We rent inspection equipment to surveyors and building firms. We need a six-wheel radio-driven rover that carries the customer's own camera or sensor through cellars, culverts and yards, and is handled by people who don't own it.

1. We expect to buy 100 a year. It is a premium product: price matters, but days out of hire matter more.
2. It must fit our transport cases, 650 x 450 x 200 mm inside, and weigh no more than 10 kg empty, so that one person can lift it.
3. It carries 2 kg on a flat top with at least 400 x 150 mm free of obstructions. The top must also take 200 N from someone leaning on it.
4. Any single wheel must stand a 100 N load. A wheel jammed at full drive must not damage the rover.
5. It needs 50 mm of clear height underneath. If it rolls over without its payload, the operator must be able to drive it back.
6. With payload it must reach 2 m/s on level ground, climb a 20 degree ramp and turn on the spot.
7. It must drive for 45 minutes on level ground per charge, and be charged without opening the body.
8. It works in rain and through puddles. No formal protection class is needed.
9. It must light its own way, with the light switched by the operator.
10. It must work with our six-channel 2.4 GHz hand transmitters, which can mix left and right drive, at 50 m in the open.
11. Anyone beside it must be able to cut the drive by hand. It must stop by itself if the radio signal is lost.
12. Counter staff must be able to change a wheel with one common tool, and never have to check tyre pressure. Our workshop must be able to change a battery or a motor with hand tools.

---

**What the rover has to push and carry**

The parts add up to about 9.2 kg, against a planning figure of 7.8 kg. With 2 kg on top the rover weighs 110 N, so the 100 N wheel load is nearly the whole rover on one wheel.

- Ramp: 110 N x sin 20° plus about 5 N of rolling drag is 43 N. Over six wheels of 85 mm radius that is 0.60 N m each.
- Turn on the spot: the four outer tyres scrub sideways. At a friction of 0.8 this resists with 0.8 x 110 x 4/6 x 0.195 = 11 N m, or about 1.08 N m per wheel.
- At the full 10 kg that the brief allows, the rover and its payload weigh 118 N. The ramp then takes 0.65 N m per wheel, and the turn 1.16 N m.

**Getting over ground without a steering gear**

1. *Skid steering.* The two sides run at different speeds. Steered wheels lose: a 170 x 96 mm tyre turned 30° swings about 30 mm towards the body. Moved out by that much on each side, the tyres would stand about 455 mm wide instead of 396 mm, over the case's 450 mm.

2. *Six rigid axles, 195 mm apart.* Four wheels would leave a 390 mm gap in which the belly grounds on a ridge. The middle pair carries it over. There is no suspension to wear; the soft tyres do that work.

3. *Tyres of 170 mm.* The underside is 61 mm up, or 59 mm under the screw heads. A 150 mm tyre would leave 49 mm and fail. The deck's top is at 119 mm and the antenna tips at 139.5 mm, so the tyres also carry the rover upside down. A foam insert fills each tyre, so there is no pressure to check.

**A motor for each wheel, and a bearing that the motor doesn't have**

4. *Six 12 V planetary gearmotors*, 26.85:1, 313 rpm, 2.94 N m at stall and 0.73 N m rated. One motor a side with chains would need tensioning and sealing. The ramp's 0.60 N m lies under the rating; the turn's 1.08 N m is a short overload. Speed is π x 0.17 x 313/60 = 2.8 m/s unloaded, and about 2.1 m/s at rated torque.

5. *A separate wheel bearing.* Hung on the gearbox's own two bearings, 6.5 mm apart, a wheel at 100 N would load the outer one with 100 x 60/6.5 = 920 N, against a rating of 295 N. A 6804 bearing therefore sits in an aluminium cup inside the rim, 13.5 mm from the wheel's middle. It takes 100 x 56.75/43.25 = 131 N of its 2.3 kN, and the gearbox pair takes 31 N. The motor's four screws clamp the wall between cup and gearbox.

6. *A hub with a 17 mm hex and M12 x 1 thread.* This is the 1/8 scale model standard, so rims and tyres are bought and one 17 mm socket wrench changes a wheel. The nut lies too deep in the rim for a flat spanner.

**A flat box sized by motors and batteries**

7. *Width 200 mm.* Two opposed motors leave 24 mm between their cans and 12 mm between their terminals, for the harness.

8. *Height 58 mm.* The battery on its cradle, with its strap, ends 3.4 mm under the deck. Under 200 N a 4 mm deck may sag 2 to 4 mm, and could press on a lithium pack. At 6 mm it sags 4 x (4/6)³ = 1.2 mm at most, which leaves 2.2 mm.

9. *Plates of 4 mm phenolic laminate, the deck of 6 mm.* "Carbon" in the product's name is their dark colour. Aluminium of the same thickness would weigh about twice as much. At half the thickness it would match the weight, but 2 mm could not hold the 2.5 mm deep blind holes that locate the blocks, and a 3 mm deck would keep only 0.5 mm behind them.

10. *Twelve aluminium blocks* join the plates. Two stand beside each middle motor. Without them, 100 N at 50 mm from the wall would twist it over 70 mm of free length each way, by about 3.5° at a shear modulus of 3 GPa.

11. *Nothing fixed on the deck but edge screws.* This leaves 176 mm of clear width. Antennas, switches and charge sockets sit on the rear plate and six lamps on the front, all behind the line of the tyres.

**Power, heat and stopping**

12. *Two 14.8 V, 5 Ah packs*, one per side, lie in opposite bays so that the weight stays central. At 2 A per motor a pack gives 3 x 2 x 12/14.8 = 4.9 A, about one hour.

13. *A closed box needs a heat path.* At 5 A each motor makes about 5² x 0.6 = 15 W, so rated torque is for minutes. The gearbox passes heat to its bearing cup in the open air. Each drive board passes its heat through a gap pad to an aluminium tray.

14. *A main switch and a stop button in series.* Either one cuts both sides. The main switch lies 33 mm inside the line of the rear tyres, where a hand must reach in between them. The stop button's 29 mm head ends 7 mm inside that line: a palm reaches it, but a wall that the rover backs into slowly doesn't. At 2 m/s the loaded rover carries 11.2 x 2²/2 = 22 J. To stop it within 7 mm the tyres would have to push with 22/0.007 = 3100 N, so a fast hit can press the button, and the rover then stands until someone twists it out. A lead between the drive boards brakes one side when the other stops.

15. *Wiring.* Motor pairs are 16 AWG and battery leads 12 AWG. Long runs lie in saddles along the middle and the walls. No cable crosses a moving joint.

**Keeping water out**

A foam gasket, 1.5 mm thick and squeezed to 1 mm, lies under the deck. Nitrile gaskets seal cups and lamps, sealant beds the fixed seams and fills the motor screws' holes, the plates' M4 screws carry O-rings, and a breather levels the pressure. The cups' key openings lie underneath only, where water runs out; openings on top would let it in.

**Making 100 a year**

- Plates: routed, which needs no tooling.
- Blocks: milled, tapped and reamed. Cups and hubs: turned from bar, then drilled; the hubs' hexagons are milled.
- Trays and gaskets: cut flat.
- Cradles: printed in PA12.
- Foam inserts: moulded to fill the tyre.
- Circuit boards: etched and reflowed.
- Bought: gearmotors, bearings, rims, tyres, packs, lamps, radio parts, switches, connectors and fasteners.

**Assembly**

1. Press twelve dowels into the floor; lay the loaded trays over them.
2. Stand the blocks on the dowels and screw them from below; glue the deck's four dowels into the blocks beside the middle motors.
3. Fit three motors and cups to each side plate, then fit the sides.
4. Slide in the loaded front and rear plates.
5. Screw down the strapped packs and plug in the harness.
6. Lay the gasket and close the deck with 16 screws.
7. Fit antennas, caps, hubs and wheels. The hubs' set screws go in from below.

For a battery, the deck and three cradle screws come off. For a motor, that side's wheels, the motor's hub and the side plate come off too, and the sealant and deck gasket must be renewed.

**Check against the brief**

| Need | Verdict |
|---|---|
| 100 a year, premium price | processes suit the volume; not costed |
| Case 650 x 450 x 200 mm | 560 x 396 x 170 mm fits; to be tested with the wheel caps on, which may fill the 450 mm |
| 10 kg | to be weighed: about 9.2 kg; relays, wheel caps, end guards and any holding brakes must keep within the 0.8 kg left |
| 2 kg, 400 x 150 mm clear | met: 490 x 176 mm; no mounting points, so payloads are strapped or taped |
| 200 N on top | to be tested: by estimate the deck sags 1.2 mm at most, and the battery straps lie 3.4 mm under it |
| 100 N on a wheel | bearings met: 131 N of 2.3 kN; wall to be tested |
| Jammed wheel | to be tested: relies on current limits, 10 A fuses and two set screws per hub |
| 50 mm underneath | 58.8 mm unloaded; to be tested that the tyres sink less than 8.8 mm under load |
| Drives when rolled over | met by geometry upside down, but missed if it comes to rest on its side, standing on three tyres: closed domed wheel caps, unclipped by hand to reach the nut, must tip it off, and whether the case's spare 27 mm a side is enough has to be tried; upside down, forward and reverse are swapped, and radio reach that way up is to be tested |
| 2 m/s | met by calculation |
| 20° ramp | met by torque, for minutes at a time |
| Turn on the spot | met as a short overload |
| 45 minutes | to be tested; about one hour estimated |
| Charging while closed | met: one socket per pack |
| Rain and puddles | to be tested: the cups' key openings face down as drains, but take water in while the rover lies upside down; the motor screws there have no O-rings and rely on sealant |
| Switched light | six lamps of 0.6 W on one radio channel; brightness to be tested |
| Transmitters, 50 m | three of six channels used; pairing and range to be tested |
| Cut by hand | to be tested on a moving rover: the stop button cuts both sides, and a palm reaches its head 7 mm inside the rear tyres' line; how fast the rover can back into a wall without pressing it is to be tried |
| Stop on signal loss | to be tested; firmware still to be written; missed on a ramp, where braking by the motors alone lets it creep on: holding brakes must be added unless the buyer accepts that |
| Wheel change, no pressure | met: one nut, one socket wrench, foam-filled tyre |
| Battery and motor change | met with hand tools |

Other trade-offs: tyres run 2 mm from the walls, so grit can rub there; how fast it wears them has to be tried. A post that fits between the tyres can hit the lamps or the antennas, or press the stop button and strand the rover in a culvert: before release both ends need a guard, not in the model yet, that still lets a palm reach the button. There is no holding brake, so a rover switched off on a ramp must be chocked. It could roll into someone: relays that short the motors whenever the drive is cut must slow it, and their rating and their room on the drive boards have to be worked out. On the ramp, 118 x sin 20° x 0.085/6 = 0.57 N m per wheel then turns the wheels at about 313 x 0.57/2.94 = 61 rpm, or 0.5 m/s, so it must still be caught and chocked. It creeps in the same way if the signal is lost there. Neither is a full stop: holding brakes must be added unless the buyer accepts the creep, which is still to be asked.

**To do next**

The relays, the wheel caps and the end guards aren't in the model that follows, and all four steps hold up its release, as do the firmware and the other tests still open in the table.

1. Ask the buyer about the creep, choose relays, wheel caps, end guards and any holding brakes within the 10 - 9.2 = 0.8 kg left, and try relays and stop button on a ramp.
2. Lean on the deck above a pack.
3. Hose the cups, and look for water behind them.
4. Tip the rover over with trial caps.

design.py (build123d, millimetres) builds the pieces and their assembly, and ends with product, the parts list, where each made piece names the folder of its shop programs. Its other words: bodies: what moves as one, the first standing still; joins: how the copies of a body hold; joints: a tree, each at 0 in the pose drawn; flexible: thin and springy; couples: gears, screws, belts and cables; rolls: how it runs on the floor; cables: drawn only; order: each copy with the way it comes from, and how far; show: about six seconds of the product at work; along: threaded on before the wire is fixed; carries: the load of its use; yearly: how many are made in a year; spec: the ratings, loads, sizes and flows of such a product; drives: what moves each axis; tools: tool points with their payload; unit: two parts of one bought reducer or screw. Part 1 of 2:

FILE: design.py
"""Six-wheel carbon inspection rover: a closed box of plates, six gearmotors, skid steering. The lamps face -y."""

import math

from build123d import *


UP = (Align.CENTER, Align.CENTER, Align.MIN)
DOWN = (Align.CENTER, Align.CENTER, Align.MAX)
SIDES = (-1, 1)

# Running gear
TYRE_D, TYRE_W = 170, 96
AXLE_Z = TYRE_D / 2
AXLE_PITCH, TRACK = 195, 300
AXLES = (-AXLE_PITCH, 0, AXLE_PITCH)
TREAD_TURNS = (8, 8, 8, 4, 6, 5)

# Body
BODY_W, BODY_L, BODY_H = 200, 490, 58
PLATE, PLATE_EDGE, SEAM = 4, 0.4, 0.1  # outer edges are broken; each end plate has a lead-in, and clears the side plates by a seam
DECK_T = 6  # a thinner deck would sag onto the battery straps under a leaning hand
INNER_W, INNER_L, INNER_H = BODY_W - 2 * PLATE, BODY_L - 2 * PLATE, BODY_H - PLATE - DECK_T
AXLE_DROP = 4  # under the middle of the body's inside
BODY_Z = AXLE_Z + AXLE_DROP
FLOOR_Z, DECK_Z = BODY_Z - INNER_H / 2, BODY_Z + INNER_H / 2  # the inner faces
GASKET_T, GASKET_GAP = 1.5, 1  # the blocks stop the deck with its foam squeezed by a third
WALL_H = INNER_H - GASKET_GAP
RUBBER_T, RUBBER_GAP = 0.5, 0.4  # flat gaskets of motors and lamps, free and fitted
M3_CLEAR, M4_CLEAR = 3.4, 4.5
BLOCK_T, BLOCK_L, BLOCK_EDGE = 8, 22, 0.3  # joining blocks behind the screws
BLOCK_X = INNER_W / 2 - BLOCK_T / 2
SIDE_STATION, CORNER_STATION, SCREW_PAIR = 96, 228, 11
AXLE_STATION = 31  # a block on each side of the middle motor ties the wall to floor and deck
SIDE_STATIONS = (-SIDE_STATION, -AXLE_STATION, AXLE_STATION, SIDE_STATION)
CORNER_REACH = INNER_L / 2 - CORNER_STATION  # from the station to the end plate
END_SCREW_Z = 12
SIDE_SCREW_Z = 8
TRAY_T = 1.5  # the side blocks stand on the trays and clamp them
SIDE_BLOCK_H = INNER_H - TRAY_T
CORNER_TAP_DEPTH, SIDE_TAP_DEPTH, TAP_RUN_OUT = 7.1, 7.6, 1.1
DOWEL_D, DOWEL_L, DOWEL_SUNK, FLOOR_DOWEL_HOLE, DECK_DOWEL_HOLE = 3, 8, 2.5, 2.95, 3.1  # ISO 2338 pins, in blind holes of floor and deck
DOWEL_SEAT_D, DOWEL_SEAT_L, DOWEL_DRILL_D, DOWEL_DRILL_L = 3.02, 6, 2.8, 6.6
CORNER_SPOTS = [(side * BLOCK_X, end * CORNER_STATION) for side in SIDES for end in SIDES]
SIDE_SPOTS = [(side * BLOCK_X, y) for side in SIDES for y in SIDE_STATIONS]
AXLE_SPOTS = [(x, y) for x, y in SIDE_SPOTS if abs(y) == AXLE_STATION]
END_HOLES = [(sx * BLOCK_X, sz * END_SCREW_Z) for sx in (-1, 1) for sz in (-1, 1)]
SIDE_HOLES = [(end * CORNER_STATION, sz * SIDE_SCREW_Z) for end in SIDES for sz in SIDES] + [(y, TRAY_T / 2 + sz * SIDE_SCREW_Z) for y in SIDE_STATIONS for sz in SIDES]

# Headlamps: 18 mm "eagle eye" with an M10 x 1 stem
LAMP_D, LAMP_PROUD, LAMP_STEM, LAMP_STEM_L, LAMP_HOLE, LENS_D = 18, 10, 10, 14, 10.2, 11.5
LAMP_GROOVES, LAMP_GROOVE = (4.5, 6), 0.3
LAMP_GASKET_D = 17
LAMP_GROUP_X, LAMP_SPREAD, LAMP_HIGH, LAMP_LOW = 60, 15, 12, -5.5
LAMPS = [(sx * LAMP_GROUP_X + dx, z) for sx in (-1, 1) for dx, z in ((-LAMP_SPREAD, LAMP_HIGH), (0, LAMP_LOW), (LAMP_SPREAD, LAMP_HIGH))]

# Rear plate
ANTENNA_X, ANTENNA_BACK = 58, 16
ANTENNA_Z, ANTENNA_H = 9, 41.5  # a whip that has come loose swings clear of the tyre
SMA_THREAD, SMA_FLAT, SMA_DEPTH, SMA_PROUD = 6.35, 5.9, 17, 7  # RP-SMA bulkhead socket, 1/4-36 with one flat
SMA_HOLE, SMA_HOLE_FLAT = 6.5, 6  # its standard D-hole
ANTENNAS = [(side * ANTENNA_X, ANTENNA_Z) for side in SIDES]
BREATHER_X, BREATHER_THREAD, BREATHER_HOLE, BREATHER_STEM, BREATHER_AF, BREATHER_H = -75, 12, 12.2, 10, 17, 6
SWITCH_X, SWITCH_D, SWITCH_HOLE, SWITCH_DEPTH, SWITCH_TRAVEL = 38, 16, 16.2, 21, 2.5  # a short 16 mm push button
STOP_D, STOP_PROUD, STOP_DEPTH, STOP_TRAVEL = 29, 28, 28, 4  # the stop button, in a hole like the switch's; its head ends just inside the tyres' line
CHARGE_X, CHARGE_D, CHARGE_TAIL, CHARGE_CUP = 13, 16, 15, 4  # M12 A-coded charge sockets, IEC 61076-2-101, in holes like the switches'
CHARGE_FLANGE_D, CHARGE_FACE, CHARGE_MATE, CHARGE_CORE, CHARGE_ROOM = 20, 4, 12, 8.4, 9
CONTACT_R, CONTACT_D, CONTACT_PIN = 2.75, 1.4, 1

# Gearmotor: its face lies on z = 0 and its shaft points to +z
GEARBOX_D, GEARBOX_L, NOSE_L, PILOT_D, PILOT_H = 32, 27, 8, 18, 2.5
MOTOR_PCD, MOTOR_TAP_DEPTH = 26, 7
MOTOR_HOLES = [(MOTOR_PCD / 2 * math.cos(math.radians(a)), MOTOR_PCD / 2 * math.sin(math.radians(a))) for a in (45, 135, 225, 315)]
SHAFT_D, SHAFT_PLAY, SHAFT_L, FLAT_AT, FLAT_L = 6, 0.02, 20, 2.5, 12
BEARING_D, BEARING_W = 12, 4  # MR126-2RS
BEARING_SEATS = (PILOT_H - BEARING_W, -NOSE_L)
STAGE_RATIO = 1 + 46 / 11  # ring over sun teeth, module 0.5
RING_D, SUN_D, PLANET_D, PLANET_R, CARRIER_D = 23, 5.4, 8.5, 7.1, 21  # gears at their pitch circles
CARRIER_T, PLANET_W, STAGE_GAP = 2.3, 5.2, 0.2
STAGE_L = STAGE_GAP + CARRIER_T + PLANET_W
CAN_D, CAN_L, CAN_WALL, FLUX_RING_D, CAN_BOSS_D, CAN_BOSS_H = 35.8, 57, 1.2, 38, 13, 4.5
ARMATURE_D, ARMATURE_L, SPINDLE_D = 24, 28, 3.17
TAB_Y, TAB_L = 12, 6
MOTOR_X = INNER_W / 2
MOTOR_RPM, MOTOR_STALL, MOTOR_RATED = 313, 2.94, 0.73  # N m at 20 A and at 5 A

# Wheel bearing, 6804-2RS, in a cup inside the wheel. The motor's screws clamp the wall between cup and gearbox; z = 0 is the wall's outer face
WHEEL_BEARING_BORE, WHEEL_BEARING_D, WHEEL_BEARING_W, WHEEL_BEARING_Z = 20, 32, 7, 33
INNER_RING_D, OUTER_RING_BORE = 23.8, 28.8
CARRIER_OD, CARRIER_L, CARRIER_BASE, CARRIER_LEAD, CARRIER_EDGE = 36, 43.5, 4, 0.6, 0.3
SPIGOT_D, SPIGOT_L, PILOT_SEAT = 20, 3.7, PILOT_D + 0.04  # the spigot passes through the wall and centres the cup on the gearbox's boss
SPIGOT_HOLE = SPIGOT_D + 0.2
CARRIER_LAND_D, GASKET_PLAY = 31, 0.4  # the land bears on the wall, and the gasket lies round it
CLIP_T, CLIP_B, CLIP_GAP, CLIP_GROOVE_D, CLIP_GROOVE_W, CLIP_PLAY = 1.2, 2, 6, 33, 1.3, 0.05  # bore circlips SB 32
CLIP_SEATS = (WHEEL_BEARING_Z - CLIP_PLAY - CLIP_T, WHEEL_BEARING_Z + WHEEL_BEARING_W + CLIP_PLAY)
CLIP_GROOVES = (CLIP_SEATS[0], CLIP_SEATS[1] + CLIP_T - CLIP_GROOVE_W)
KEY_HOLE = 5  # lets the key in to the set screws, and water out

# Hub: 17 mm hex and M12 x 1, the wheel standard of 1/8 scale models
HEX_AF, HEX_L, AXLE_THREAD, AXLE_THREAD_PITCH, AXLE_THREAD_L = 17, 8.5, 12, 1, 17
NUT_H, NUT_COLLAR, NUT_FLANGE_D = 12, 2.5, 21
HUB_OUT = 2  # from the wall to the hub's inner end
HUB_X = BODY_W / 2 + HUB_OUT
HUB_SHOULDER = TRACK / 2 - HUB_X
HUB_L = HUB_SHOULDER + AXLE_THREAD_L
HUB_STEM_D, HUB_COLLAR_D, HUB_COLLAR_W, HUB_EDGE = 16, 22, 2, 0.5  # the collar behind the bearing keeps the wheel on
JOURNAL_D, JOURNAL_Z, JOURNAL_LEAD = WHEEL_BEARING_BORE + 0.01, WHEEL_BEARING_Z - HUB_OUT, 1  # k5
UNDERCUT_D, UNDERCUT_W = 19.5, 1
HUB_CORNER_D, HUB_END_D, HUB_LEAD = 19.4, 16, 1.2
HUB_RELIEF_D, HUB_RELIEF_W, HUB_TIP = 10.5, 2, 0.8
HUB_BORE_L = MOTOR_X + SHAFT_L - HUB_X + 0.5
HUB_DRILL_D, HUB_DRILL_L, HUB_MOUTH = 5.8, 15.5, 0.4
SET_SCREWS = (5, 11)

# Rim: 3.8 inch bead, outer face toward +z
RIM_R, RIM_HALF, RIM_LIP, RIM_SEAT_R, RIM_RIB_R, BEAD_W = 48.5, 29.5, 2, 45, 47, 4
RIM_BORE_R, RIM_MOUTH_R = 42.2, 43.2  # the barrel's drafted bore
RIM_FACE_Z, RIM_FACE_R, RIM_WALL, RIM_FILLET = 27, 37.5, 2.3, 1
RIM_WEB, RIM_DISH_R, RIM_BOSS_R, RIM_SOCKET_L, RIM_PLAY = 3.5, 13, 12, 8, 0.2  # hex socket
RIM_HOLE, RIM_VENT = AXLE_THREAD + 0.2, 2.5
SPOKES, SPOKE_RIB_H, SPOKE_STEPS, RIM_STUD_R = 8, 2.4, (25, 29, 33), 42
SPOKE_TROUGH = [(17, 0.8), (39.5, 0.8), (39.5, 4.6), (17, 2.6)]  # as (radius, across), on each side of the middle rib
SPOKE_STEP_W = 6
SPOKE_WINDOW = [(18, -2), (35.5, -7.5), (36.5, 0), (35.5, 7.5), (18, 2)]

# Tyre
PITCHES, LUG_H, LUG_DRAFT, CROWN_R, SIDE_LUG_H, TYRE_SEAM = 10, 5.5, 14, 100, 2.5, 0.4
TYRE_WALL = 2
LUG_ROOT, LUG_WAIST, CUP_DEPTH = LUG_H + 2.5, 2, 3  # a lug has its outline at its waist, this far under the crown
SIDE_Z, SHOULDER_Z, SIDE_R = TYRE_W / 2 - SIDE_LUG_H, 43, (57, 66.5)
FOAM_BORE_R = RIM_RIB_R + 0.1
CUP_ROW, CHEVRON_ROW = 8, 26  # angles of the two rows in a pitch
# Lug outlines of one pitch, as (across, along the rolling circle)
CHEVRON = [(-5.5, -8.5), (0, -6), (5.5, -8.5), (5.5, 3.5), (0, 6.5), (-5.5, 3.5)]
CHEVRON_CREASE, CREASE_DEPTH = [(-0.3, -9), (0.3, -9), (0.3, 9), (-0.3, 9)], 0.8
SHORT_BLOCK = [(13, -6), (23.5, -6), (25, 0), (15, 0)]
LONG_BLOCK = [(10, 11.5), (11.5, 7), (21, 1.5), (26.5, 1.5), (27.5, 6)]
TRIANGLE = [(33, 0), (43.5, -6.5), (43.5, 6.5)]
PENTAGON = [(32, 0), (36.5, -8), (45.5, -8), (45.5, 8), (36.5, 8)]
PENTAGON_CUP = [(35, 0), (37.5, -5.2), (43, -5.2), (43, 5.2), (37.5, 5.2)]
DIAMOND = [(2.5, -0.5), (7.5, -8), (16, -1), (10.5, 7.5)]
DIAMOND_SLOT = [(6.5, -4), (7.5, -4.5), (11.5, 2), (10.5, 2.5)]
SLANT_BLOCK = [(14, 7), (20.5, -1.5), (25, -3.5), (27.5, -0.5), (20.5, 6.5)]
SLANT_SLOT = [(18, 4.5), (23.5, -1.5), (24.5, -0.5), (19, 5.5)]
# Ribs down the side wall and their pockets, as (radius, across)
WIDE_RIB = [(57.5, 0), (60, -5), (72, -6), (72, 6), (60, 5)]
WIDE_RIB_POCKETS = [[(59.5, 0), (61, -3.2), (63, -3.2), (63, 3.2), (61, 3.2)], [(64.5, -3.5), (68.5, -3.5), (68.5, 3.5), (64.5, 3.5)]]
THIN_RIB = [(57.5, -1.5), (60, -3), (72, -3.6), (72, 3.6), (60, 3), (57.5, 1.5)]
THIN_RIB_POCKETS = [[(59, -1), (60, -1.8), (62.5, -1.8), (62.5, 1.8), (60, 1.8), (59, 1)], [(63.5, -1.5), (73, -1.5), (73, 1.5), (63.5, 1.5)]]

# The front bay; the rear bay is the same, turned by half a turn
BAYS = (Location(), Rot(0, 0, 180))
PACK_W, PACK_L, PACK_H, PACK_AT = 47, 139, 37, (48, -AXLE_PITCH / 2)
TRAY_W, TRAY_L, TRAY_R, TRAY_AT, TRAY_WINDOW, TRAY_DOWEL_HOLE = INNER_W - 0.4, 157, 2, (0, -AXLE_PITCH / 2), (40, 116), 3.2
TRAY_Z = FLOOR_Z + TRAY_T
PACK_LEADS, PACK_LEAD_Z, BALANCE_Y, BALANCE_Z = (-64, -57), 30, 53, 22
SENSOR_Z, SENSOR_T = 22, 1.5
THERMOSTAT_Y, THERMOSTAT_W, THERMOSTAT_L, THERMOSTAT_T = -50, 7.5, 16, 3.5
CRADLE_BASE, CRADLE_H, CRADLE_WALL, CRADLE_PLAY = 3.5, 15.5, 2.5, 0.5
EAR_X, EAR_Y, EAR_D, EAR_SOCKET = 30.5, 52, 9, 4.6  # each ear fits over a standoff
CRADLE_HOLES = [(-EAR_X, -EAR_Y), (-EAR_X, EAR_Y), (EAR_X, 0)]
PAD_W, PAD_L, PAD_T, PAD_GAP = 45, 135, 2, 1.4
PACK_Z = CRADLE_BASE + PAD_GAP
STRAP_Y, STRAP_W, STRAP_T, STRAP_WAY = 29, 20, 1.2, 1.8
BOARD_T, BOARD_R, BOARD_HOLE = 1.6, 3, 3.2
STANDOFF_H, STANDOFF_D = 5, 4.2  # clinched in, flush with the tray's underside
BOARD_Z = FLOOR_Z + STANDOFF_H
DRIVE_W, DRIVE_L, DRIVE_AT = 64, 110, (-54, -77)
LIGHT_W, LIGHT_L, LIGHT_AT = 64, 40, (-54, -154)
TAP_W, TAP_L, TAP_AT = 18, 52, (84.5, -142)  # the charge board, which fuses the cell taps
BOARD_INSET = 4.5
TAP_HOLES = [(0, sy * (TAP_L / 2 - BOARD_INSET)) for sy in (-1, 1)]
DRIVE_HOLES = [(sx * (DRIVE_W / 2 - BOARD_INSET), sy * (DRIVE_L / 2 - BOARD_INSET)) for sx in (-1, 1) for sy in (-1, 1)]
LIGHT_HOLES = [(sx * (LIGHT_W / 2 - BOARD_INSET), sy * (LIGHT_L / 2 - BOARD_INSET)) for sx in (-1, 1) for sy in (-1, 1)]
GAP_PAD, GAP_PAD_T = [(-11, -15), (31, -15), (31, 27), (10, 27), (10, 41), (-11, 41)], 4  # under all six power transistors, 3 W/mK
PAD_R = 2
RECEIVER_W, RECEIVER_L, RECEIVER_H, RECEIVER_AT, TAPE_T = 47, 27, 15, (52, 152), 1
RECEIVER_PORTS = [(-19, y) for y in (-7.6, 0, 7.6)]
SADDLES, SADDLE_W, SADDLE_H = (-90, -26, 26, 90), 24, 16
WALL_SADDLES, WALL_SADDLE_Z = [(-1, 64), (1, -64), (1, 150)], 8  # which side plate, and where along it; over its middle

# Sockets on the boards, and each one's (length, width, height, depth of its mouth, height of the plug above it)
XT60_AT, FUSE_AT, XT30_AT = (14.6, 36.5), (2, 48.5), [(16, -48), (16, -26), (16, -37)]  # front, middle and rear motor
SWITCH_PORT, RADIO_PORT, LINK_PORT, LAMP_SUPPLY_PORT, SENSOR_PORT = (-24, 13), (-24, 5), (-24, -3), (-26, -41), (-17, -41)
TAP_PORTS, THERMOSTAT_PORT = [(0, 11.5), (0, -3.5)], (3.75, -12)  # from the pack, and to the rear plate
LAMP_PORTS = [(7.2 * (k - 2.5), -14) for k in range(6)]
LIGHT_SUPPLY_PORT, LIGHT_RADIO_PORT = (-16, 14), (14, 14)
XT60, XT60_PINS, XT60_HOLE = (15.6, 8.2, 18.3, 7.5, 9), 7.2, 2.7  # XT60PW, which lies flat on the board
XT60_HEEL, XT60_CUP_D, XT60_CUP_L = 1.9, 4.2, 4.5
XT30, XT30_PINS, XT30_HOLE = (10.2, 5.2, 7.5, 5, 7.5), 5, 1.8
PH2, PH3, PH4 = [(1.9 + 2 * ways, 4.5, 6, 4.8, 2) for ways in (2, 3, 4)]  # JST PH
SERVO = (9.4, 4.2, 0, 6, 8)
XH2, XH5 = [(2.4 + 2.5 * ways, 5.8, 7, 5.5, 4) for ways in (2, 5)]  # JST XH
SOCKET_WALL, PLUG_TIGHT, PIN_L = 0.8, 0.04, 3
FUSE_HOLDER_H, FUSE_PEG_HOLE = 7.5, 2.4
BLADE_PITCH, BLADE_W, BLADE_T = 9.3, 5.2, 0.65


def shifted(points, by):
    return [(x + by[0], y + by[1]) for x, y in points]


def rear_bay(points):
    return [(-x, -y) for x, y in points]


def screw_pairs(spots):
    return [(x, y + end * SCREW_PAIR / 2) for x, y in spots for end in SIDES]


BAY_POSTS = shifted(DRIVE_HOLES, DRIVE_AT) + shifted(TAP_HOLES, TAP_AT)
LIGHT_POSTS, CRADLE_POSTS = shifted(LIGHT_HOLES, LIGHT_AT), shifted(CRADLE_HOLES, PACK_AT)
BOARD_SPOTS = BAY_POSTS + LIGHT_POSTS + rear_bay(BAY_POSTS)
CRADLE_SPOTS = CRADLE_POSTS + rear_bay(CRADLE_POSTS)
TRAY_BLOCKS = [(x, y) for x, y in SIDE_SPOTS if y < 0]
DECK_HOLES = screw_pairs(CORNER_SPOTS + [spot for spot in SIDE_SPOTS if spot not in AXLE_SPOTS])

# Each plate's holes, by diameter
DECK_DRILLING, DECK_PINNING = {M4_CLEAR: DECK_HOLES}, {DECK_DOWEL_HOLE: AXLE_SPOTS}
FLOOR_DRILLING, FLOOR_PINNING = {M4_CLEAR: screw_pairs(CORNER_SPOTS + SIDE_SPOTS)}, {FLOOR_DOWEL_HOLE: CORNER_SPOTS + SIDE_SPOTS}
SIDE_DRILLING = {M4_CLEAR: SIDE_HOLES, M3_CLEAR: [p for y in AXLES for p in shifted(MOTOR_HOLES, (y, -AXLE_DROP))], SPIGOT_HOLE: [(y, -AXLE_DROP) for y in AXLES]}
FRONT_DRILLING = {M4_CLEAR: END_HOLES, LAMP_HOLE: LAMPS}
REAR_DRILLING = {M4_CLEAR: END_HOLES, BREATHER_HOLE: [(BREATHER_X, 0)], SWITCH_HOLE: [(x, 0) for x in (-SWITCH_X, -CHARGE_X, CHARGE_X, SWITCH_X)]}
TRAY_DRILLING = {M4_CLEAR: screw_pairs(TRAY_BLOCKS), TRAY_DOWEL_HOLE: TRAY_BLOCKS, STANDOFF_D: BAY_POSTS + LIGHT_POSTS + CRADLE_POSTS}
WALL_DROP = GASKET_GAP / 2  # a wall's middle lies this far under that of the body's inside


# ---------------------------------------------------------------- body


def plate(length, width, drilling, drop=0, pinning=None, thickness=PLATE):
    """The face with the broken edges is up: the outer one, but the inner one of an end plate. Blind holes for dowels enter from below."""
    with BuildPart() as sheet:
        with BuildSketch():
            with Locations((0, -drop)):
                Rectangle(length, width)
            for d, spots in drilling.items():
                with Locations(*spots):
                    Circle(d / 2, mode=Mode.SUBTRACT)
        extrude(amount=thickness)
        chamfer(sheet.faces().sort_by(Axis.Z)[-1].outer_wire().edges(), PLATE_EDGE)
        for d, spots in (pinning or {}).items():
            with Locations(*spots):
                Cylinder(d / 2, DOWEL_SUNK, align=UP, mode=Mode.SUBTRACT)
    return sheet.part


def make_deck():
    return plate(BODY_W, BODY_L, DECK_DRILLING, pinning=DECK_PINNING, thickness=DECK_T)


def make_floor():
    return plate(BODY_W, BODY_L, FLOOR_DRILLING, pinning=FLOOR_PINNING)


def make_side_plate():
    return plate(BODY_L, WALL_H, SIDE_DRILLING, WALL_DROP)


def make_front_plate():
    return plate(INNER_W - 2 * SEAM, WALL_H, FRONT_DRILLING, WALL_DROP)


def flatted(d, across):
    """A circle with a flat toward +y."""
    with BuildSketch() as outline:
        Circle(d / 2)
        with Locations((0, across)):
            Rectangle(d, d, mode=Mode.SUBTRACT)
    return outline.sketch


def make_rear_plate():
    blank, hole = plate(INNER_W - 2 * SEAM, WALL_H, REAR_DRILLING, WALL_DROP), flatted(SMA_HOLE, SMA_HOLE_FLAT)
    with BuildPart() as sheet:
        add(blank)
        with BuildSketch():
            with Locations(*ANTENNAS):
                add(hole)
        extrude(amount=PLATE, mode=Mode.SUBTRACT)
    return sheet.part


def joining_block(height, reach, depth, end_holes):
    """A bar between floor and deck, tapped M4 for every plate that it touches, with a dowel's seat in each end; its origin is the screw station."""
    with BuildPart() as block:
        with Locations((0, (reach - BLOCK_L / 2) / 2, 0)):
            Box(BLOCK_T, reach + BLOCK_L / 2, height)
        mouths = [Plane((0, sy * SCREW_PAIR / 2, sz * height / 2), z_dir=(0, 0, sz)) for sy in (-1, 1) for sz in (-1, 1)]
        mouths += [Plane((0, reach, z), z_dir=(0, 1, 0)) for z in end_holes]
        with Locations(*mouths):
            Cylinder(2, depth, align=DOWN, mode=Mode.SUBTRACT)
            Cylinder(1.65, depth + TAP_RUN_OUT, align=DOWN, mode=Mode.SUBTRACT)
        with Locations(*[Plane((0, 0, sz * height / 2), z_dir=(0, 0, sz)) for sz in SIDES]):
            Cylinder(DOWEL_SEAT_D / 2, DOWEL_SEAT_L, align=DOWN, mode=Mode.SUBTRACT)
            Cylinder(DOWEL_DRILL_D / 2, DOWEL_DRILL_L, align=DOWN, mode=Mode.SUBTRACT)
            Cone(DOWEL_SEAT_D / 2, DOWEL_SEAT_D / 2 + BLOCK_EDGE, BLOCK_EDGE, align=DOWN, mode=Mode.SUBTRACT)
        with BuildSketch(Plane.YZ):
            with Locations((0, -SIDE_SCREW_Z), (0, SIDE_SCREW_Z)):
                Circle(2)
        extrude(amount=BLOCK_T, both=True, mode=Mode.SUBTRACT)
    return block.part


def make_side_block():
    return joining_block(SIDE_BLOCK_H, BLOCK_L / 2, SIDE_TAP_DEPTH, ())


def make_corner_block():
    return joining_block(INNER_H, CORNER_REACH, CORNER_TAP_DEPTH, (-END_SCREW_Z, END_SCREW_Z))


def make_tray():
    """Carries all that lies in one bay, and spreads the drive board's heat over the floor; the window keeps that heat from the pack."""
    with BuildPart() as tray:
        with BuildSketch():
            RectangleRounded(TRAY_W, TRAY_L, TRAY_R)
            with Locations((-TRAY_AT[0], -TRAY_AT[1])):
                with Locations(PACK_AT):
                    RectangleRounded(*TRAY_WINDOW, 2 * TRAY_R, mode=Mode.SUBTRACT)
                for d, spots in TRAY_DRILLING.items():
                    with Locations(*spots):
                        Circle(d / 2, mode=Mode.SUBTRACT)
        extrude(amount=TRAY_T)
    return tray.part


def make_deck_gasket():
    with BuildPart() as gasket:
        with BuildSketch():
            Rectangle(BODY_W, BODY_L)
            Rectangle(INNER_W, INNER_L, mode=Mode.SUBTRACT)
        extrude(amount=GASKET_T)
    return gasket.part


def make_motor_gasket():
    with BuildPart() as gasket:
        with BuildSketch():
            Circle(CARRIER_OD / 2)
            Circle((CARRIER_LAND_D + GASKET_PLAY) / 2, mode=Mode.SUBTRACT)
        extrude(amount=RUBBER_T)
    return gasket.part


def make_lamp_gasket():
    with BuildPart() as gasket:
        with BuildSketch():
            Circle(LAMP_GASKET_D / 2)
            Circle(LAMP_HOLE / 2, mode=Mode.SUBTRACT)
        extrude(amount=RUBBER_T)
    return gasket.part


# ---------------------------------------------------------------- wheel


def turned(points):
    """The solid of a closed outline of (radius, z)."""
    with BuildPart() as solid:
        with BuildSketch(Plane.XZ):
            Polygon(*points, align=None)
        revolve(axis=Axis.Z)
    return solid.part


# The cup's outlines from the spigot's end: outside, and inside
CARRIER_FOOT = [(SPIGOT_D / 2 - CARRIER_EDGE, -SPIGOT_L), (SPIGOT_D / 2, CARRIER_EDGE - SPIGOT_L), (SPIGOT_D / 2, 0), (CARRIER_LAND_D / 2, 0), (CARRIER_LAND_D / 2, RUBBER_GAP), (CARRIER_OD / 2, RUBBER_GAP)]
CARRIER_BORE = [(PILOT_SEAT / 2 + CARRIER_EDGE, -SPIGOT_L), (PILOT_SEAT / 2, CARRIER_EDGE - SPIGOT_L), (PILOT_SEAT / 2, CARRIER_BASE), (WHEEL_BEARING_D / 2, CARRIER_BASE),
                (WHEEL_BEARING_D / 2, CARRIER_L - CARRIER_LEAD), (WHEEL_BEARING_D / 2 + CARRIER_LEAD, CARRIER_L)]
KEY_HOLES = [HUB_OUT + z for z in SET_SCREWS]


def make_bearing_carrier():
    with BuildPart() as cup:
        with BuildSketch(Plane.XZ):
            Polygon(*CARRIER_FOOT, (CARRIER_OD / 2, CARRIER_L - CARRIER_EDGE), (CARRIER_OD / 2 - CARRIER_EDGE, CARRIER_L), *reversed(CARRIER_BORE), align=None)
        revolve(axis=Axis.Z)
        with Locations(*[(0, 0, z) for z in CLIP_GROOVES]):
            Cylinder(CLIP_GROOVE_D / 2, CLIP_GROOVE_W, align=UP, mode=Mode.SUBTRACT)
        with Locations(*MOTOR_HOLES):
            Cylinder(M3_CLEAR / 2, CARRIER_BASE, align=UP, mode=Mode.SUBTRACT)
        with BuildSketch(Plane.YZ):
            with Locations(*[(0, z) for z in KEY_HOLES]):
                Circle(KEY_HOLE / 2)
        extrude(amount=-CARRIER_OD, mode=Mode.SUBTRACT)  # underneath only, so that rain stays out
    return cup.part


def make_inner_ring():
    bore, outside = WHEEL_BEARING_BORE / 2, INNER_RING_D / 2
    return turned([(bore, 0), (outside, 0), (outside, WHEEL_BEARING_W), (bore, WHEEL_BEARING_W)])


def make_outer_ring():
    face = [(INNER_RING_D / 2 + 0.03, 0.3), (OUTER_RING_BORE / 2, 0.3), (OUTER_RING_BORE / 2, 0), (WHEEL_BEARING_D / 2, 0)]  # with the seals, which cover the balls
    return turned(face + [(r, WHEEL_BEARING_W - z) for r, z in reversed(face)])


def make_circlip():
    with BuildPart() as clip:
        with BuildSketch():
            Circle(CLIP_GROOVE_D / 2)
            Circle(CLIP_GROOVE_D / 2 - CLIP_B, mode=Mode.SUBTRACT)
            with Locations((0, -CLIP_GROOVE_D / 2)):
                Rectangle(CLIP_GAP, CLIP_GROOVE_D / 2, mode=Mode.SUBTRACT)
        extrude(amount=CLIP_T)
    return clip.part


HUB_RAMP = (HUB_COLLAR_D - HUB_STEM_D) / 2
HUB_STEM = [(HUB_STEM_D / 2 - HUB_EDGE, 0), (HUB_STEM_D / 2, HUB_EDGE), (HUB_STEM_D / 2, JOURNAL_Z - HUB_COLLAR_W - HUB_RAMP), (HUB_COLLAR_D / 2, JOURNAL_Z - HUB_COLLAR_W), (HUB_COLLAR_D / 2, JOURNAL_Z)]
HUB_NOSE = [(JOURNAL_D / 2, JOURNAL_Z), (JOURNAL_D / 2, JOURNAL_Z + WHEEL_BEARING_W), (HUB_CORNER_D / 2, JOURNAL_Z + WHEEL_BEARING_W + JOURNAL_LEAD), (HUB_CORNER_D / 2, HUB_SHOULDER - HUB_LEAD),
            (HUB_END_D / 2, HUB_SHOULDER), (AXLE_THREAD / 2, HUB_SHOULDER), (AXLE_THREAD / 2, HUB_L - HUB_TIP), (AXLE_THREAD / 2 - HUB_TIP, HUB_L)]


def make_hub():
    point = HUB_DRILL_D / 2 / math.tan(math.radians(59))
    bore = [(0, HUB_DRILL_L + point), (HUB_DRILL_D / 2, HUB_DRILL_L), (HUB_DRILL_D / 2, HUB_BORE_L), (SHAFT_D / 2, HUB_BORE_L), (SHAFT_D / 2, HUB_MOUTH), (SHAFT_D / 2 + HUB_MOUTH, 0)]
    with BuildPart() as hub:
        with BuildSketch(Plane.XZ):
            Polygon(*HUB_STEM, *HUB_NOSE, (0, HUB_L), *bore, align=None)
            for d, z, width in ((UNDERCUT_D, JOURNAL_Z, UNDERCUT_W), (HUB_RELIEF_D, HUB_SHOULDER, HUB_RELIEF_W)):  # reliefs of journal and thread
                with Locations((d / 2, z)):
                    Rectangle(HUB_COLLAR_D, width, align=Align.MIN, mode=Mode.SUBTRACT)
        revolve(axis=Axis.Z)
        with BuildSketch(Plane.XY.offset(HUB_SHOULDER)):
            Circle(HUB_COLLAR_D / 2)
            RegularPolygon(HEX_AF / 2, 6, major_radius=False, mode=Mode.SUBTRACT)
        extrude(amount=-HEX_L, mode=Mode.SUBTRACT)
        with BuildSketch(Plane.XZ):  # M4 for the set screws
            with Locations(*[(0, z) for z in SET_SCREWS]):
                Circle(2)
        extrude(amount=-HUB_STEM_D, mode=Mode.SUBTRACT)
    return hub.part


RIM_SLOPE = (RIM_FACE_Z - 1 - RIM_WEB) / (RIM_FACE_R - RIM_DISH_R)
RIM_DISH_T = RIM_WALL * math.hypot(1, RIM_SLOPE)  # measured along the axis


def dish_z(r):
    """Height of the spokes' outer face at a radius."""
    return RIM_WEB + (r - RIM_DISH_R) * RIM_SLOPE


# The rim's inner face, from the barrel's mouth to the hex socket, and the outside of the barrel's upper half
RIM_EDGE = [(RIM_R - RIM_LIP, RIM_HALF), (RIM_R - RIM_LIP - 0.3, RIM_FACE_Z)]  # raised round both faces
SPOKE_BACK = [(RIM_BORE_R, RIM_FACE_Z - RIM_WALL), (RIM_FACE_R + 2, RIM_FACE_Z - RIM_WALL), (RIM_BOSS_R, dish_z(RIM_BOSS_R) - RIM_DISH_T)]
RIM_INSIDE = [*[(r, -z) for r, z in RIM_EDGE], (RIM_MOUTH_R, -RIM_FACE_Z), *SPOKE_BACK, (RIM_BOSS_R - 0.2, -RIM_SOCKET_L)]
BEAD_OUT = RIM_FACE_Z - RIM_LIP
BEAD_IN = BEAD_OUT - BEAD_W
RIM_OUTSIDE = [(RIM_SEAT_R, BEAD_IN - 2), (RIM_RIB_R, BEAD_IN - 1.6), (RIM_RIB_R, BEAD_IN - 0.4), (RIM_SEAT_R, BEAD_IN),
               (RIM_SEAT_R, BEAD_OUT), (RIM_R, BEAD_OUT + 0.2), (RIM_R, RIM_HALF)]


def rim_socket():
    """The room for the hub's hexagon, with its lead-in."""
    with BuildPart() as socket:
        with BuildSketch():
            RegularPolygon((HEX_AF + RIM_PLAY) / 2, 6, major_radius=False, rotation=30)
        extrude(amount=-RIM_SOCKET_L)
        with BuildSketch(Plane.XY.offset(-RIM_SOCKET_L)):
            RegularPolygon((HEX_AF + RIM_PLAY) / 2 + 0.4, 6, major_radius=False, rotation=30)
        extrude(amount=0.6, taper=45)
    return socket.part


def make_rim():
    face = [*RIM_EDGE, (RIM_FACE_R + 0.3, RIM_FACE_Z), (RIM_FACE_R, dish_z(RIM_FACE_R)), (RIM_DISH_R, RIM_WEB), (0, RIM_WEB)]
    barrel = [(r, -z) for r, z in reversed(RIM_OUTSIDE)] + RIM_OUTSIDE
    inner, outer = RIM_DISH_R + 2, RIM_FACE_R - 2
    with BuildPart(mode=Mode.PRIVATE) as ribs:  # a raised border and a middle rib along each spoke
        with BuildSketch(Plane.XZ):
            Polygon((inner, dish_z(inner) - 1), (RIM_FACE_R + 1, dish_z(RIM_FACE_R + 1) - 1), (RIM_FACE_R + 1, RIM_FACE_Z - 0.3),
                    (outer, dish_z(outer) + SPOKE_RIB_H), (inner + 0.2, dish_z(inner) + SPOKE_RIB_H), align=None)
        revolve(axis=Axis.Z)
        with BuildSketch():
            with PolarLocations(0, SPOKES):
                Polygon(*SPOKE_TROUGH, align=None)
            mirror(about=Plane.XZ)
        extrude(amount=RIM_HALF, taper=-1, mode=Mode.SUBTRACT)
    with BuildPart() as rim:
        with BuildSketch(Plane.XZ) as section:
            Polygon(*barrel, *face, (0, -RIM_SOCKET_L), *reversed(RIM_INSIDE), align=None)
            fillet([section.vertices().sort_by_distance(corner)[0] for corner in (*SPOKE_BACK, (RIM_DISH_R, RIM_WEB))], RIM_FILLET)
        revolve(axis=Axis.Z)
        add(ribs.part)
        with BuildSketch():  # windows between the spokes
            with PolarLocations(0, SPOKES, 180 / SPOKES):
                Polygon(*SPOKE_WINDOW, align=None)
        extrude(amount=RIM_HALF, taper=-1, mode=Mode.SUBTRACT)
        for r in SPOKE_STEPS:  # three steps across each spoke
            with BuildSketch(Plane.XZ.offset(-SPOKE_STEP_W / 2), mode=Mode.PRIVATE) as step:
                Polygon((r, dish_z(r) - 0.5), (r + 3.5, dish_z(r + 3.5) - 0.5), (r + 3.5, dish_z(r + 3.5) + 0.1), (r + 0.2, dish_z(r) + 2.6), align=None)
            tread = extrude(step.sketch, amount=SPOKE_STEP_W, dir=(0, -1, 0), mode=Mode.PRIVATE)
            with PolarLocations(0, SPOKES):
                add(tread)
        with BuildSketch(Plane.XY.offset(RIM_FACE_Z)):  # studs at the spokes' ends, ribs between them
            with PolarLocations(RIM_STUD_R, SPOKES):
                Circle(2.5)
                Circle(1.1, mode=Mode.SUBTRACT)
            for turn in (-9, 9, 22.5):
                with PolarLocations(RIM_STUD_R, SPOKES, turn):
                    Rectangle(5.5, 1.4)
        extrude(amount=1.4)
        add(rim_socket(), mode=Mode.SUBTRACT)
        with BuildSketch(Plane.YZ):  # the tyre breathes through two vents
            Circle(RIM_VENT / 2)
        vents = extrude(amount=RIM_R, both=True, mode=Mode.PRIVATE)
        add(vents - Cylinder(RIM_FACE_R, RIM_HALF, mode=Mode.PRIVATE), mode=Mode.SUBTRACT)
        Cylinder(RIM_HOLE / 2, 2 * RIM_HALF, mode=Mode.SUBTRACT)
    return rim.part


def crown(across, depth=0):
    """Radius of the tread at a place across it, so far under the lugs' tops."""
    return TYRE_D / 2 - CROWN_R + math.sqrt((CROWN_R - depth) ** 2 - across ** 2)


def tread_block(outline, turn, depth=LUG_ROOT, draft=LUG_DRAFT, over=1):
    """A block of that outline, standing on the tread's normal at its middle, from a depth under the crown to a height over it."""
    def spot(across, along):
        angle = along / (TYRE_D / 2) + math.radians(turn)
        return Vector(crown(across) * math.cos(angle), crown(across) * math.sin(angle), across)
    middle = spot(*(sum(p[k] for p in outline) / len(outline) for k in (0, 1)))
    normal = (middle - Vector(middle.X, middle.Y).normalized() * (TYRE_D / 2 - CROWN_R)).normalized()
    seat = Plane(middle - normal * depth, z_dir=normal)
    with BuildPart() as block:
        with BuildSketch():
            Polygon(*[tuple(seat.to_local_coords(spot(*corner)))[:2] for corner in outline], align=None)
            if draft:
                offset(amount=(depth - LUG_WAIST) * math.tan(math.radians(draft)), kind=Kind.INTERSECTION)
        extrude(amount=depth + over, taper=draft)
    return seat * block.part


def tread_pitch():
    mirrored = lambda outline: [(-a, s) for a, s in outline]
    reversed_ = lambda outline: [(-a, -s) for a, s in outline]
    lugs = [(CHEVRON, CHEVRON_ROW)] + [(o, CHEVRON_ROW) for lug in (SHORT_BLOCK, LONG_BLOCK) for o in (lug, mirrored(lug))]
    lugs += [(o, CUP_ROW) for lug in (DIAMOND, SLANT_BLOCK) for o in (lug, reversed_(lug))]
    blocks = [tread_block(*lug) for lug in lugs]
    shoulders = [tread_block(o, turn, over=-0.3) for lug, turn in ((TRIANGLE, CHEVRON_ROW), (PENTAGON, CUP_ROW)) for o in (lug, mirrored(lug))]
    cups = [tread_block(o, CUP_ROW, CUP_DEPTH, 0) for cup in (PENTAGON_CUP, DIAMOND_SLOT, SLANT_SLOT) for o in (cup, reversed_(cup))]
    cups.append(tread_block(CHEVRON_CREASE, CHEVRON_ROW, CREASE_DEPTH, 0))
    with BuildPart() as pitch:
        add(blocks)
        with BuildSketch(Plane.XZ):  # the lugs' tops follow the crown
            with BuildLine():
                edge = ThreePointArc((crown(TYRE_W / 2), -TYRE_W / 2), (crown(0), 0), (crown(TYRE_W / 2), TYRE_W / 2))
                Polyline(edge @ 1, (RIM_R, TYRE_W / 2), (RIM_R, -TYRE_W / 2), edge @ 0)
            make_face()
        revolve(axis=Axis.Z, mode=Mode.INTERSECT)
        add(shoulders)
        for side in SIDES:
            for rib, pockets, turn in ((WIDE_RIB, WIDE_RIB_POCKETS, CUP_ROW), (THIN_RIB, THIN_RIB_POCKETS, CHEVRON_ROW)):
                wall = Plane((0, 0, side * TYRE_W / 2), x_dir=Vector(1, 0).rotate(Axis.Z, turn), z_dir=(0, 0, side))
                with BuildSketch(wall):
                    Polygon(*rib, align=None)
                extrude(amount=-2.5 * SIDE_LUG_H)
                with BuildSketch(wall):
                    for pocket in pockets:
                        Polygon(*pocket, align=None)
                extrude(amount=-0.7 * SIDE_LUG_H, mode=Mode.SUBTRACT)
        add(cups, mode=Mode.SUBTRACT)
    return pitch.part


def carcass(wall, arc=360):
    """The tyre's bare body, or the room in it behind a wall of that thickness."""
    side, shoulder = SIDE_Z - wall, SHOULDER_Z - wall
    bead, seam = (BEAD_IN, 0) if wall else (BEAD_OUT, TYRE_SEAM)
    foot = [(RIM_R + 0.2 + wall, RIM_HALF - wall), (RIM_R + 0.2 + wall / 2, bead), (RIM_SEAT_R - wall, bead), (RIM_SEAT_R - wall, 0)]
    with BuildPart() as body:
        with BuildSketch(Plane.XZ):
            with BuildLine():
                for s in SIDES:
                    tread = ThreePointArc(*[(crown(z, LUG_H + wall), s * z) for z in (seam, shoulder / 2, shoulder)])
                    if seam:
                        Line((crown(0, LUG_H) + seam, 0), tread @ 0)
                    RadiusArc(tread @ 1, (SIDE_R[1] - wall / 2, s * side), -s * 4)
                    Line((SIDE_R[1] - wall / 2, s * side), (SIDE_R[0], s * side))
                    roll = TangentArc((SIDE_R[0], s * side), (SIDE_R[0] - 4.5 + wall, s * (side - 3.5 + wall * 0.75)), tangent=(-1, 0))
                    Polyline(roll @ 1, *[(r, s * z) for r, z in foot])
            make_face()
        revolve(axis=Axis.Z, revolution_arc=arc)
    return body.part


def all_round(pitch):
    first, *others = [place * pitch.solid() for place in PolarLocations(0, PITCHES)]
    return first.fuse(*others, glue=True)


def make_tyre():
    outside, lugs, inside = carcass(0, 360 / PITCHES), tread_pitch(), carcass(TYRE_WALL)
    with BuildPart() as pitch:
        add(outside)
        add(lugs)
        add(inside, mode=Mode.SUBTRACT)
    return all_round(pitch.part)


def make_foam_insert():
    room = carcass(TYRE_WALL)
    with BuildPart() as foam:  # fills the tyre
        add(room)
        add(turned([(0, -SIDE_Z), (FOAM_BORE_R + 1, -SIDE_Z), (FOAM_BORE_R, 0), (FOAM_BORE_R + 1, SIDE_Z), (0, SIDE_Z)]), mode=Mode.SUBTRACT)
    return foam.part


def make_wheel_nut():
    hexagon = NUT_H - NUT_COLLAR
    with BuildPart() as nut:
        with BuildSketch():
            RegularPolygon(HEX_AF / 2, 6, major_radius=False, rotation=30)
        extrude(amount=NUT_H)
        add(turned([(0, 0), (10, 0), (10, hexagon - 1), (8.2, hexagon), (8.2, NUT_H - 0.8), (7.4, NUT_H), (0, NUT_H)]), mode=Mode.INTERSECT)  # the collar holds the nylon ring
        Cylinder(NUT_FLANGE_D / 2, 1.5, align=UP)
        Cylinder(AXLE_THREAD / 2, NUT_H, align=UP, mode=Mode.SUBTRACT)
    return nut.part


# ---------------------------------------------------------------- gearmotor, bought as one unit


def make_gearbox():
    back = -NOSE_L - 2 * STAGE_L - STAGE_GAP
    with BuildPart() as box:
        Cylinder(GEARBOX_D / 2, GEARBOX_L, align=DOWN)
        Cylinder(PILOT_D / 2, PILOT_H, align=UP)
        chamfer(box.edges().filter_by(GeomType.CIRCLE).sort_by(Axis.Z)[-1], 0.4)
        with BuildSketch(Plane.XY.offset(-NOSE_L), Plane.XY.offset(back)):  # seams of nose, ring gear and motor flange
            Circle(GEARBOX_D / 2)
            Circle(GEARBOX_D / 2 - 0.4, mode=Mode.SUBTRACT)
        extrude(amount=-0.5, mode=Mode.SUBTRACT)
        with Locations((0, 0, -NOSE_L)):
            Cylinder(RING_D / 2, -NOSE_L - back, align=DOWN, mode=Mode.SUBTRACT)
        with Locations(*[(0, 0, z) for z in BEARING_SEATS]):
            Cylinder(BEARING_D / 2, BEARING_W, align=UP, mode=Mode.SUBTRACT)
        Cylinder(BEARING_D / 2 - 0.8, NOSE_L, align=DOWN, mode=Mode.SUBTRACT)
        with Locations((0, 0, back)):
            Cylinder(CAN_BOSS_D / 2, GEARBOX_L, align=DOWN, mode=Mode.SUBTRACT)
        with Locations(*MOTOR_HOLES):
            Cylinder(1.5, MOTOR_TAP_DEPTH, align=DOWN, mode=Mode.SUBTRACT)
    return box.part


def make_output_bearing():
    bore, outside = SHAFT_D / 2 + SHAFT_PLAY, BEARING_D / 2
    face = [(bore, 0), (bore + 0.8, 0), (bore + 0.8, 0.3), (outside - 0.8, 0.3), (outside - 0.8, 0), (outside, 0)]  # rings, with the seal between them
    return turned(face + [(r, BEARING_W - z) for r, z in reversed(face)])


def planet_stage(top):
    """A carrier and its three planets, under z = top."""
    with BuildPart() as stage:
        with Locations((0, 0, top - STAGE_GAP)):
            Cylinder(CARRIER_D / 2, CARRIER_T, align=DOWN)
            with PolarLocations(PLANET_R, 3):
                Cylinder(1.5, CARRIER_T + 0.3, align=DOWN)
        with Locations((0, 0, top - STAGE_L)):
            with PolarLocations(PLANET_R, 3):
                Cylinder(PLANET_D / 2, PLANET_W - 0.2, align=UP)
    return stage.part


def make_output_shaft():
    stage = planet_stage(-NOSE_L)
    with BuildPart() as shaft:
        with Locations((0, 0, SHAFT_L)):
            Cylinder((SHAFT_D - SHAFT_PLAY) / 2, SHAFT_L + NOSE_L + 1, align=DOWN)
        chamfer(shaft.edges().filter_by(GeomType.CIRCLE).sort_by(Axis.Z)[-1], 0.4)
        with Locations((FLAT_AT + SHAFT_D / 2, 0, SHAFT_L)):
            Box(SHAFT_D, SHAFT_D, FLAT_L, align=DOWN, mode=Mode.SUBTRACT)
        add(stage)
        with Locations((0, 0, -NOSE_L + 2)):  # takes the first stage's pilot
            Cylinder(1.53, 2 + STAGE_GAP + CARRIER_T, align=DOWN, mode=Mode.SUBTRACT)
    return shaft.part


def make_first_stage():
    top = -NOSE_L - STAGE_L
    stage = planet_stage(top)
    with BuildPart() as carrier:
        add(stage)
        with Locations((0, 0, top - STAGE_GAP)):
            Cylinder(SUN_D / 2, PLANET_W, align=UP)  # the second stage's sun
            Cylinder(1.5, STAGE_L + 2, align=UP)
    return carrier.part


def make_motor_can():
    front, back = -GEARBOX_L, -GEARBOX_L - CAN_L
    with BuildPart() as can:
        with Locations((0, 0, front)):
            Cylinder(CAN_D / 2, CAN_L, align=DOWN)
        fillet(can.edges().filter_by(GeomType.CIRCLE), 1)
        with Locations((0, 0, front)):
            Cylinder(CAN_BOSS_D / 2, 3, align=UP)
        with Locations((0, 0, back)):
            Cylinder(CAN_BOSS_D / 2, CAN_BOSS_H, align=DOWN)
        with Locations((0, 0, front - 25)):
            Cylinder(FLUX_RING_D / 2, 30)
        with Locations((0, 0, front - CAN_WALL)):
            Cylinder(CAN_D / 2 - CAN_WALL, CAN_L - 2 * CAN_WALL, align=DOWN, mode=Mode.SUBTRACT)
        with BuildSketch(Plane.XY.offset(front - 9)):  # two magnets
            Circle(CAN_D / 2 - CAN_WALL / 2)
            Circle(ARMATURE_D / 2 + 0.4, mode=Mode.SUBTRACT)
            Rectangle(8, CAN_D, mode=Mode.SUBTRACT)
        extrude(amount=-ARMATURE_L - 4)
        with Locations((0, -10.7, back + 6), (0, 10.7, back + 6)):  # brushes in their holders
            Box(4, 13, 4)
        with Locations((0, -TAB_Y, back), (0, TAB_Y, back)):  # terminals
            Box(0.5, 4, TAB_L, align=DOWN)
        Cylinder(SPINDLE_D / 2 + 0.03, -back + CAN_BOSS_H, align=DOWN, mode=Mode.SUBTRACT)  # sintered bushes
    return can.part


def make_armature():
    front, back = -GEARBOX_L, -GEARBOX_L - CAN_L
    sun = -NOSE_L - 2 * STAGE_L
    with BuildPart() as armature:
        with Locations((0, 0, front - 11)):
            Cylinder(ARMATURE_D / 2, ARMATURE_L, align=DOWN)
            with PolarLocations(ARMATURE_D / 2, 5):  # slots between the poles
                Box(5, 2, ARMATURE_L, align=DOWN, mode=Mode.SUBTRACT)
        with Locations((0, 0, front - 6)):  # windings
            Cylinder(9, ARMATURE_L + 10, align=DOWN)
        with Locations((0, 0, back + CAN_WALL + 0.2)):  # commutator and thrust collars
            Cylinder(4, CAN_L - 2 * CAN_WALL - 0.4, align=UP)
        with Locations((0, 0, sun)):
            Cylinder(SUN_D / 2, PLANET_W - 0.2, align=UP)
            Cylinder(SPINDLE_D / 2, sun - back + CAN_BOSS_H - 0.5, align=DOWN)
    return armature.part


# ---------------------------------------------------------------- fittings of the end plates; z = 0 is the plate's outer face


def panel_nut(thread, flats, height):
    with BuildPart() as nut:
        with BuildSketch():
            RegularPolygon(flats / 2, 6, major_radius=False)
            Circle(thread / 2, mode=Mode.SUBTRACT)
        extrude(amount=height)
    return nut.part


def make_lamp_barrel():
    r, lens, well = LAMP_D / 2, LENS_D / 2, LAMP_PROUD - 3
    grooves = [corner for z in LAMP_GROOVES for corner in ((r, z - LAMP_GROOVE), (r - LAMP_GROOVE, z), (r, z + LAMP_GROOVE))]
    return turned([(0, -LAMP_STEM_L), (LAMP_STEM / 2 - 0.5, -LAMP_STEM_L), (LAMP_STEM / 2, 0.5 - LAMP_STEM_L), (LAMP_STEM / 2, 0), (r, 0), *grooves, (r, LAMP_PROUD - 3),
                   (lens + 1.2, LAMP_PROUD - 0.5), (lens + 0.7, LAMP_PROUD - 0.5), (lens + 0.7, LAMP_PROUD), (lens, LAMP_PROUD), (lens, well), (0, well)])  # a rolled lip holds the lens


def make_lamp_emitter():
    with BuildPart() as emitter:
        with Locations((0, 0, LAMP_PROUD - 3)):
            Cylinder(LENS_D / 2, 2, align=UP)
    return emitter.part

def make_lamp_lens():
    with BuildPart() as lens:
        with BuildSketch(Plane.XZ):
            with BuildLine():
                dome = TangentArc((0, LAMP_PROUD + 2), (LENS_D / 2, LAMP_PROUD), tangent=(1, 0))
                Polyline(dome @ 1, (LENS_D / 2, LAMP_PROUD - 1), (0, LAMP_PROUD - 1), dome @ 0)
            make_face()
        revolve(axis=Axis.Z)
    return lens.part


def make_antenna_socket():
    shank = flatted(SMA_THREAD, SMA_FLAT)
    with BuildPart() as socket:
        with BuildSketch(Plane.XY.offset(-PLATE)):
            add(shank)
        extrude(amount=PLATE + SMA_PROUD)
        with Locations((0, 0, -PLATE)):
            with Locations((0, 0, -2)):
                add(panel_nut(3, 8, 2))
            Cylinder(2.75, 6, align=DOWN)
            Cylinder(1.5, SMA_DEPTH - PLATE, align=DOWN)  # crimp ferrule
    return socket.part


def make_antenna():
    with BuildPart() as antenna:
        with Locations((0, 0, 2.5)):  # coupling nut and elbow
            Cylinder(4.5, 8, align=UP)
            Cylinder(3.6, ANTENNA_BACK - 2.5, align=UP)
        with BuildSketch(Plane.XY.offset(ANTENNA_BACK)):
            with BuildLine():
                tip = TangentArc((0, ANTENNA_H), (2.4, ANTENNA_H - 2.4), tangent=(1, 0))
                Polyline(tip @ 1, (3, 14), (4.2, 8), (4.2, -4), (3.2, -5), (0, -5), tip @ 0)
            make_face()
        revolve(axis=Axis((0, 0, ANTENNA_BACK), (0, 1, 0)))
        Cylinder(SMA_THREAD / 2, SMA_PROUD, align=UP, mode=Mode.SUBTRACT)  # it tightens on the socket's end face, and so stays upright
    return antenna.part


def make_switch_body():
    r, well = SWITCH_D / 2, -0.6 - SWITCH_TRAVEL
    with BuildPart() as body:
        add(turned([(0, 4 - SWITCH_DEPTH), (r - 1, 4 - SWITCH_DEPTH), (r - 1, -11), (r, -11), (r, 0), (r + 1, 0), (r + 1, 1.2), (r + 0.2, 2), (7.2, 2), (7.2, 1), (6.1, 1), (6.1, well), (0, well)]))
        with Locations((0, 0, -SWITCH_DEPTH)):  # tabs of two contacts and of the ring's lamp
            with PolarLocations(4, 6):
                Box(0.5, 2.8, 4, align=UP)
    return body.part


def make_switch_ring():
    outside = 7.2 + PLUG_TIGHT / 2
    return turned([(6.1, 1), (outside, 1), (outside, 2), (6.1, 2)])


def make_switch_button():
    return turned([(0, -0.5), (6, -0.5), (6, 2), (5.7, 2.3), (0, 2.3)])


def make_stop_body():
    r, tail = SWITCH_D / 2, 4 - STOP_DEPTH
    with BuildPart() as body:
        add(turned([(0, tail), (r - 1, tail), (r - 1, -11), (r, -11), (r, 0), (r + 2, 0), (r + 2, 10), (6.1, 10), (6.1, 0), (0, 0)]))
        with Locations((0, 0, -STOP_DEPTH)):  # tabs of three contacts
            with PolarLocations(4, 6):
                Box(0.5, 2.8, 4, align=UP)
    return body.part


def make_stop_head():
    r, foot = STOP_D / 2, STOP_TRAVEL + 0.5
    return turned([(0, foot), (6, foot), (6, 16), (r, 16), (r, STOP_PROUD - 3), (r - 3, STOP_PROUD), (0, STOP_PROUD)])


def make_charge_socket():
    r, floor = CHARGE_D / 2, CHARGE_FACE - CHARGE_ROOM
    contacts = [Pos(), *PolarLocations(CONTACT_R, 4, 45)]  # both poles and three cell taps
    with BuildPart() as socket:
        add(turned([(0, -CHARGE_TAIL), (r, -CHARGE_TAIL), (r, 0), (CHARGE_FLANGE_D / 2, 0), (CHARGE_FLANGE_D / 2, CHARGE_FACE - 0.4), (CHARGE_FLANGE_D / 2 - 0.4, CHARGE_FACE),
                    (CHARGE_MATE / 2, CHARGE_FACE), (CHARGE_MATE / 2, floor), (CHARGE_CORE / 2, floor), (CHARGE_CORE / 2, CHARGE_FACE - 0.5), (0, CHARGE_FACE - 0.5)]))
        with BuildSketch(Plane.XY.offset(-CHARGE_TAIL)):  # solder cups
            with Locations(*contacts):
                Circle(CONTACT_D / 2)
        extrude(amount=-CHARGE_CUP)
        with BuildSketch(Plane.XY.offset(CHARGE_FACE)):  # the contacts are female, out of a finger's reach
            with Locations(*contacts):
                Circle(CONTACT_PIN / 2)
        extrude(amount=-CHARGE_ROOM, mode=Mode.SUBTRACT)
    return socket.part


def make_charge_cap():
    bore, tip, top = CHARGE_CORE / 2 + 0.3, CHARGE_FACE - CHARGE_ROOM + 1, CHARGE_FACE + 6
    with BuildPart() as cap:
        add(turned([(bore, tip), (CHARGE_MATE / 2, tip), (CHARGE_MATE / 2, CHARGE_FACE), (8, CHARGE_FACE), (8, top - 1), (7, top), (0, top), (0, CHARGE_FACE), (bore, CHARGE_FACE)]))
        with Locations((0, 0, CHARGE_FACE + 1.5)):  # finger grooves
            with PolarLocations(8.4, 12):
                Cylinder(1.1, 6, align=UP, mode=Mode.SUBTRACT)
    return cap.part


def make_breather():
    with BuildPart() as vent:
        with BuildSketch():
            RegularPolygon(BREATHER_AF / 2, 6, major_radius=False)
        extrude(amount=BREATHER_H / 2)
        Cylinder(BREATHER_AF / 2 - 0.5, BREATHER_H, align=UP)  # the cap over the membrane
        Cylinder(BREATHER_THREAD / 2, BREATHER_STEM, align=DOWN)
        with Locations((0, 0, BREATHER_H / 2 + 0.5)):  # the bore, and six slots out under the cap; the membrane between them is left out
            Cylinder(3, BREATHER_H + BREATHER_STEM, align=DOWN, mode=Mode.SUBTRACT)
            with PolarLocations(0, 3):
                Box(BREATHER_AF, 3, 1.2, align=UP, mode=Mode.SUBTRACT)
    return vent.part


# ---------------------------------------------------------------- packs, boards and plugs


def keyed(length, width):
    """A plug's outline: two corners of one end are cut off, so that it goes in one way only."""
    x, y, key = length / 2, width / 2, width / 4
    return [(-x, -y), (x - key, -y), (x, key - y), (x, y - key), (x - key, y), (-x, y)]


def mouth(size, tight=0):
    return keyed(size[0] - 2 * SOCKET_WALL + tight, size[1] - 2 * SOCKET_WALL + tight)


def make_socket(size, pins=0, hole=0):
    length, width, height, depth, _ = size
    with BuildPart() as socket:
        with BuildSketch():
            Polygon(*keyed(length, width), align=None)
        extrude(amount=height)
        with BuildSketch(Plane.XY.offset(height)):
            Polygon(*mouth(size), align=None)
        extrude(amount=-depth, mode=Mode.SUBTRACT)
        if pins:
            with GridLocations(pins, 0, 2, 1):
                Cylinder(hole / 2 - 0.1, PIN_L, align=DOWN)
    return socket.part


def make_plug(size):
    length, width, height, depth, grip = size
    with BuildPart() as plug:
        with BuildSketch(Plane.XY.offset(height)):
            Polygon(*mouth(size, PLUG_TIGHT), align=None)
        extrude(amount=0.2 - depth)
        chamfer(plug.faces().sort_by(Axis.Z)[0].edges(), 0.2)
        with BuildSketch(Plane.XY.offset(height)):
            Polygon(*keyed(length, width), align=None)
        extrude(amount=grip)
    return plug.part


def make_xt60_socket():
    shell = make_socket(XT60)
    with BuildPart() as socket:
        add(shell)
        with BuildSketch(Plane.XZ.offset(XT60[1] / 2)):  # its pins are bent down to the board
            with Locations(*[(side * XT60_PINS / 2, XT60_HEEL) for side in SIDES]):
                Circle(XT60_HOLE / 2 - 0.1)
        extrude(amount=PIN_L)
    return socket.part
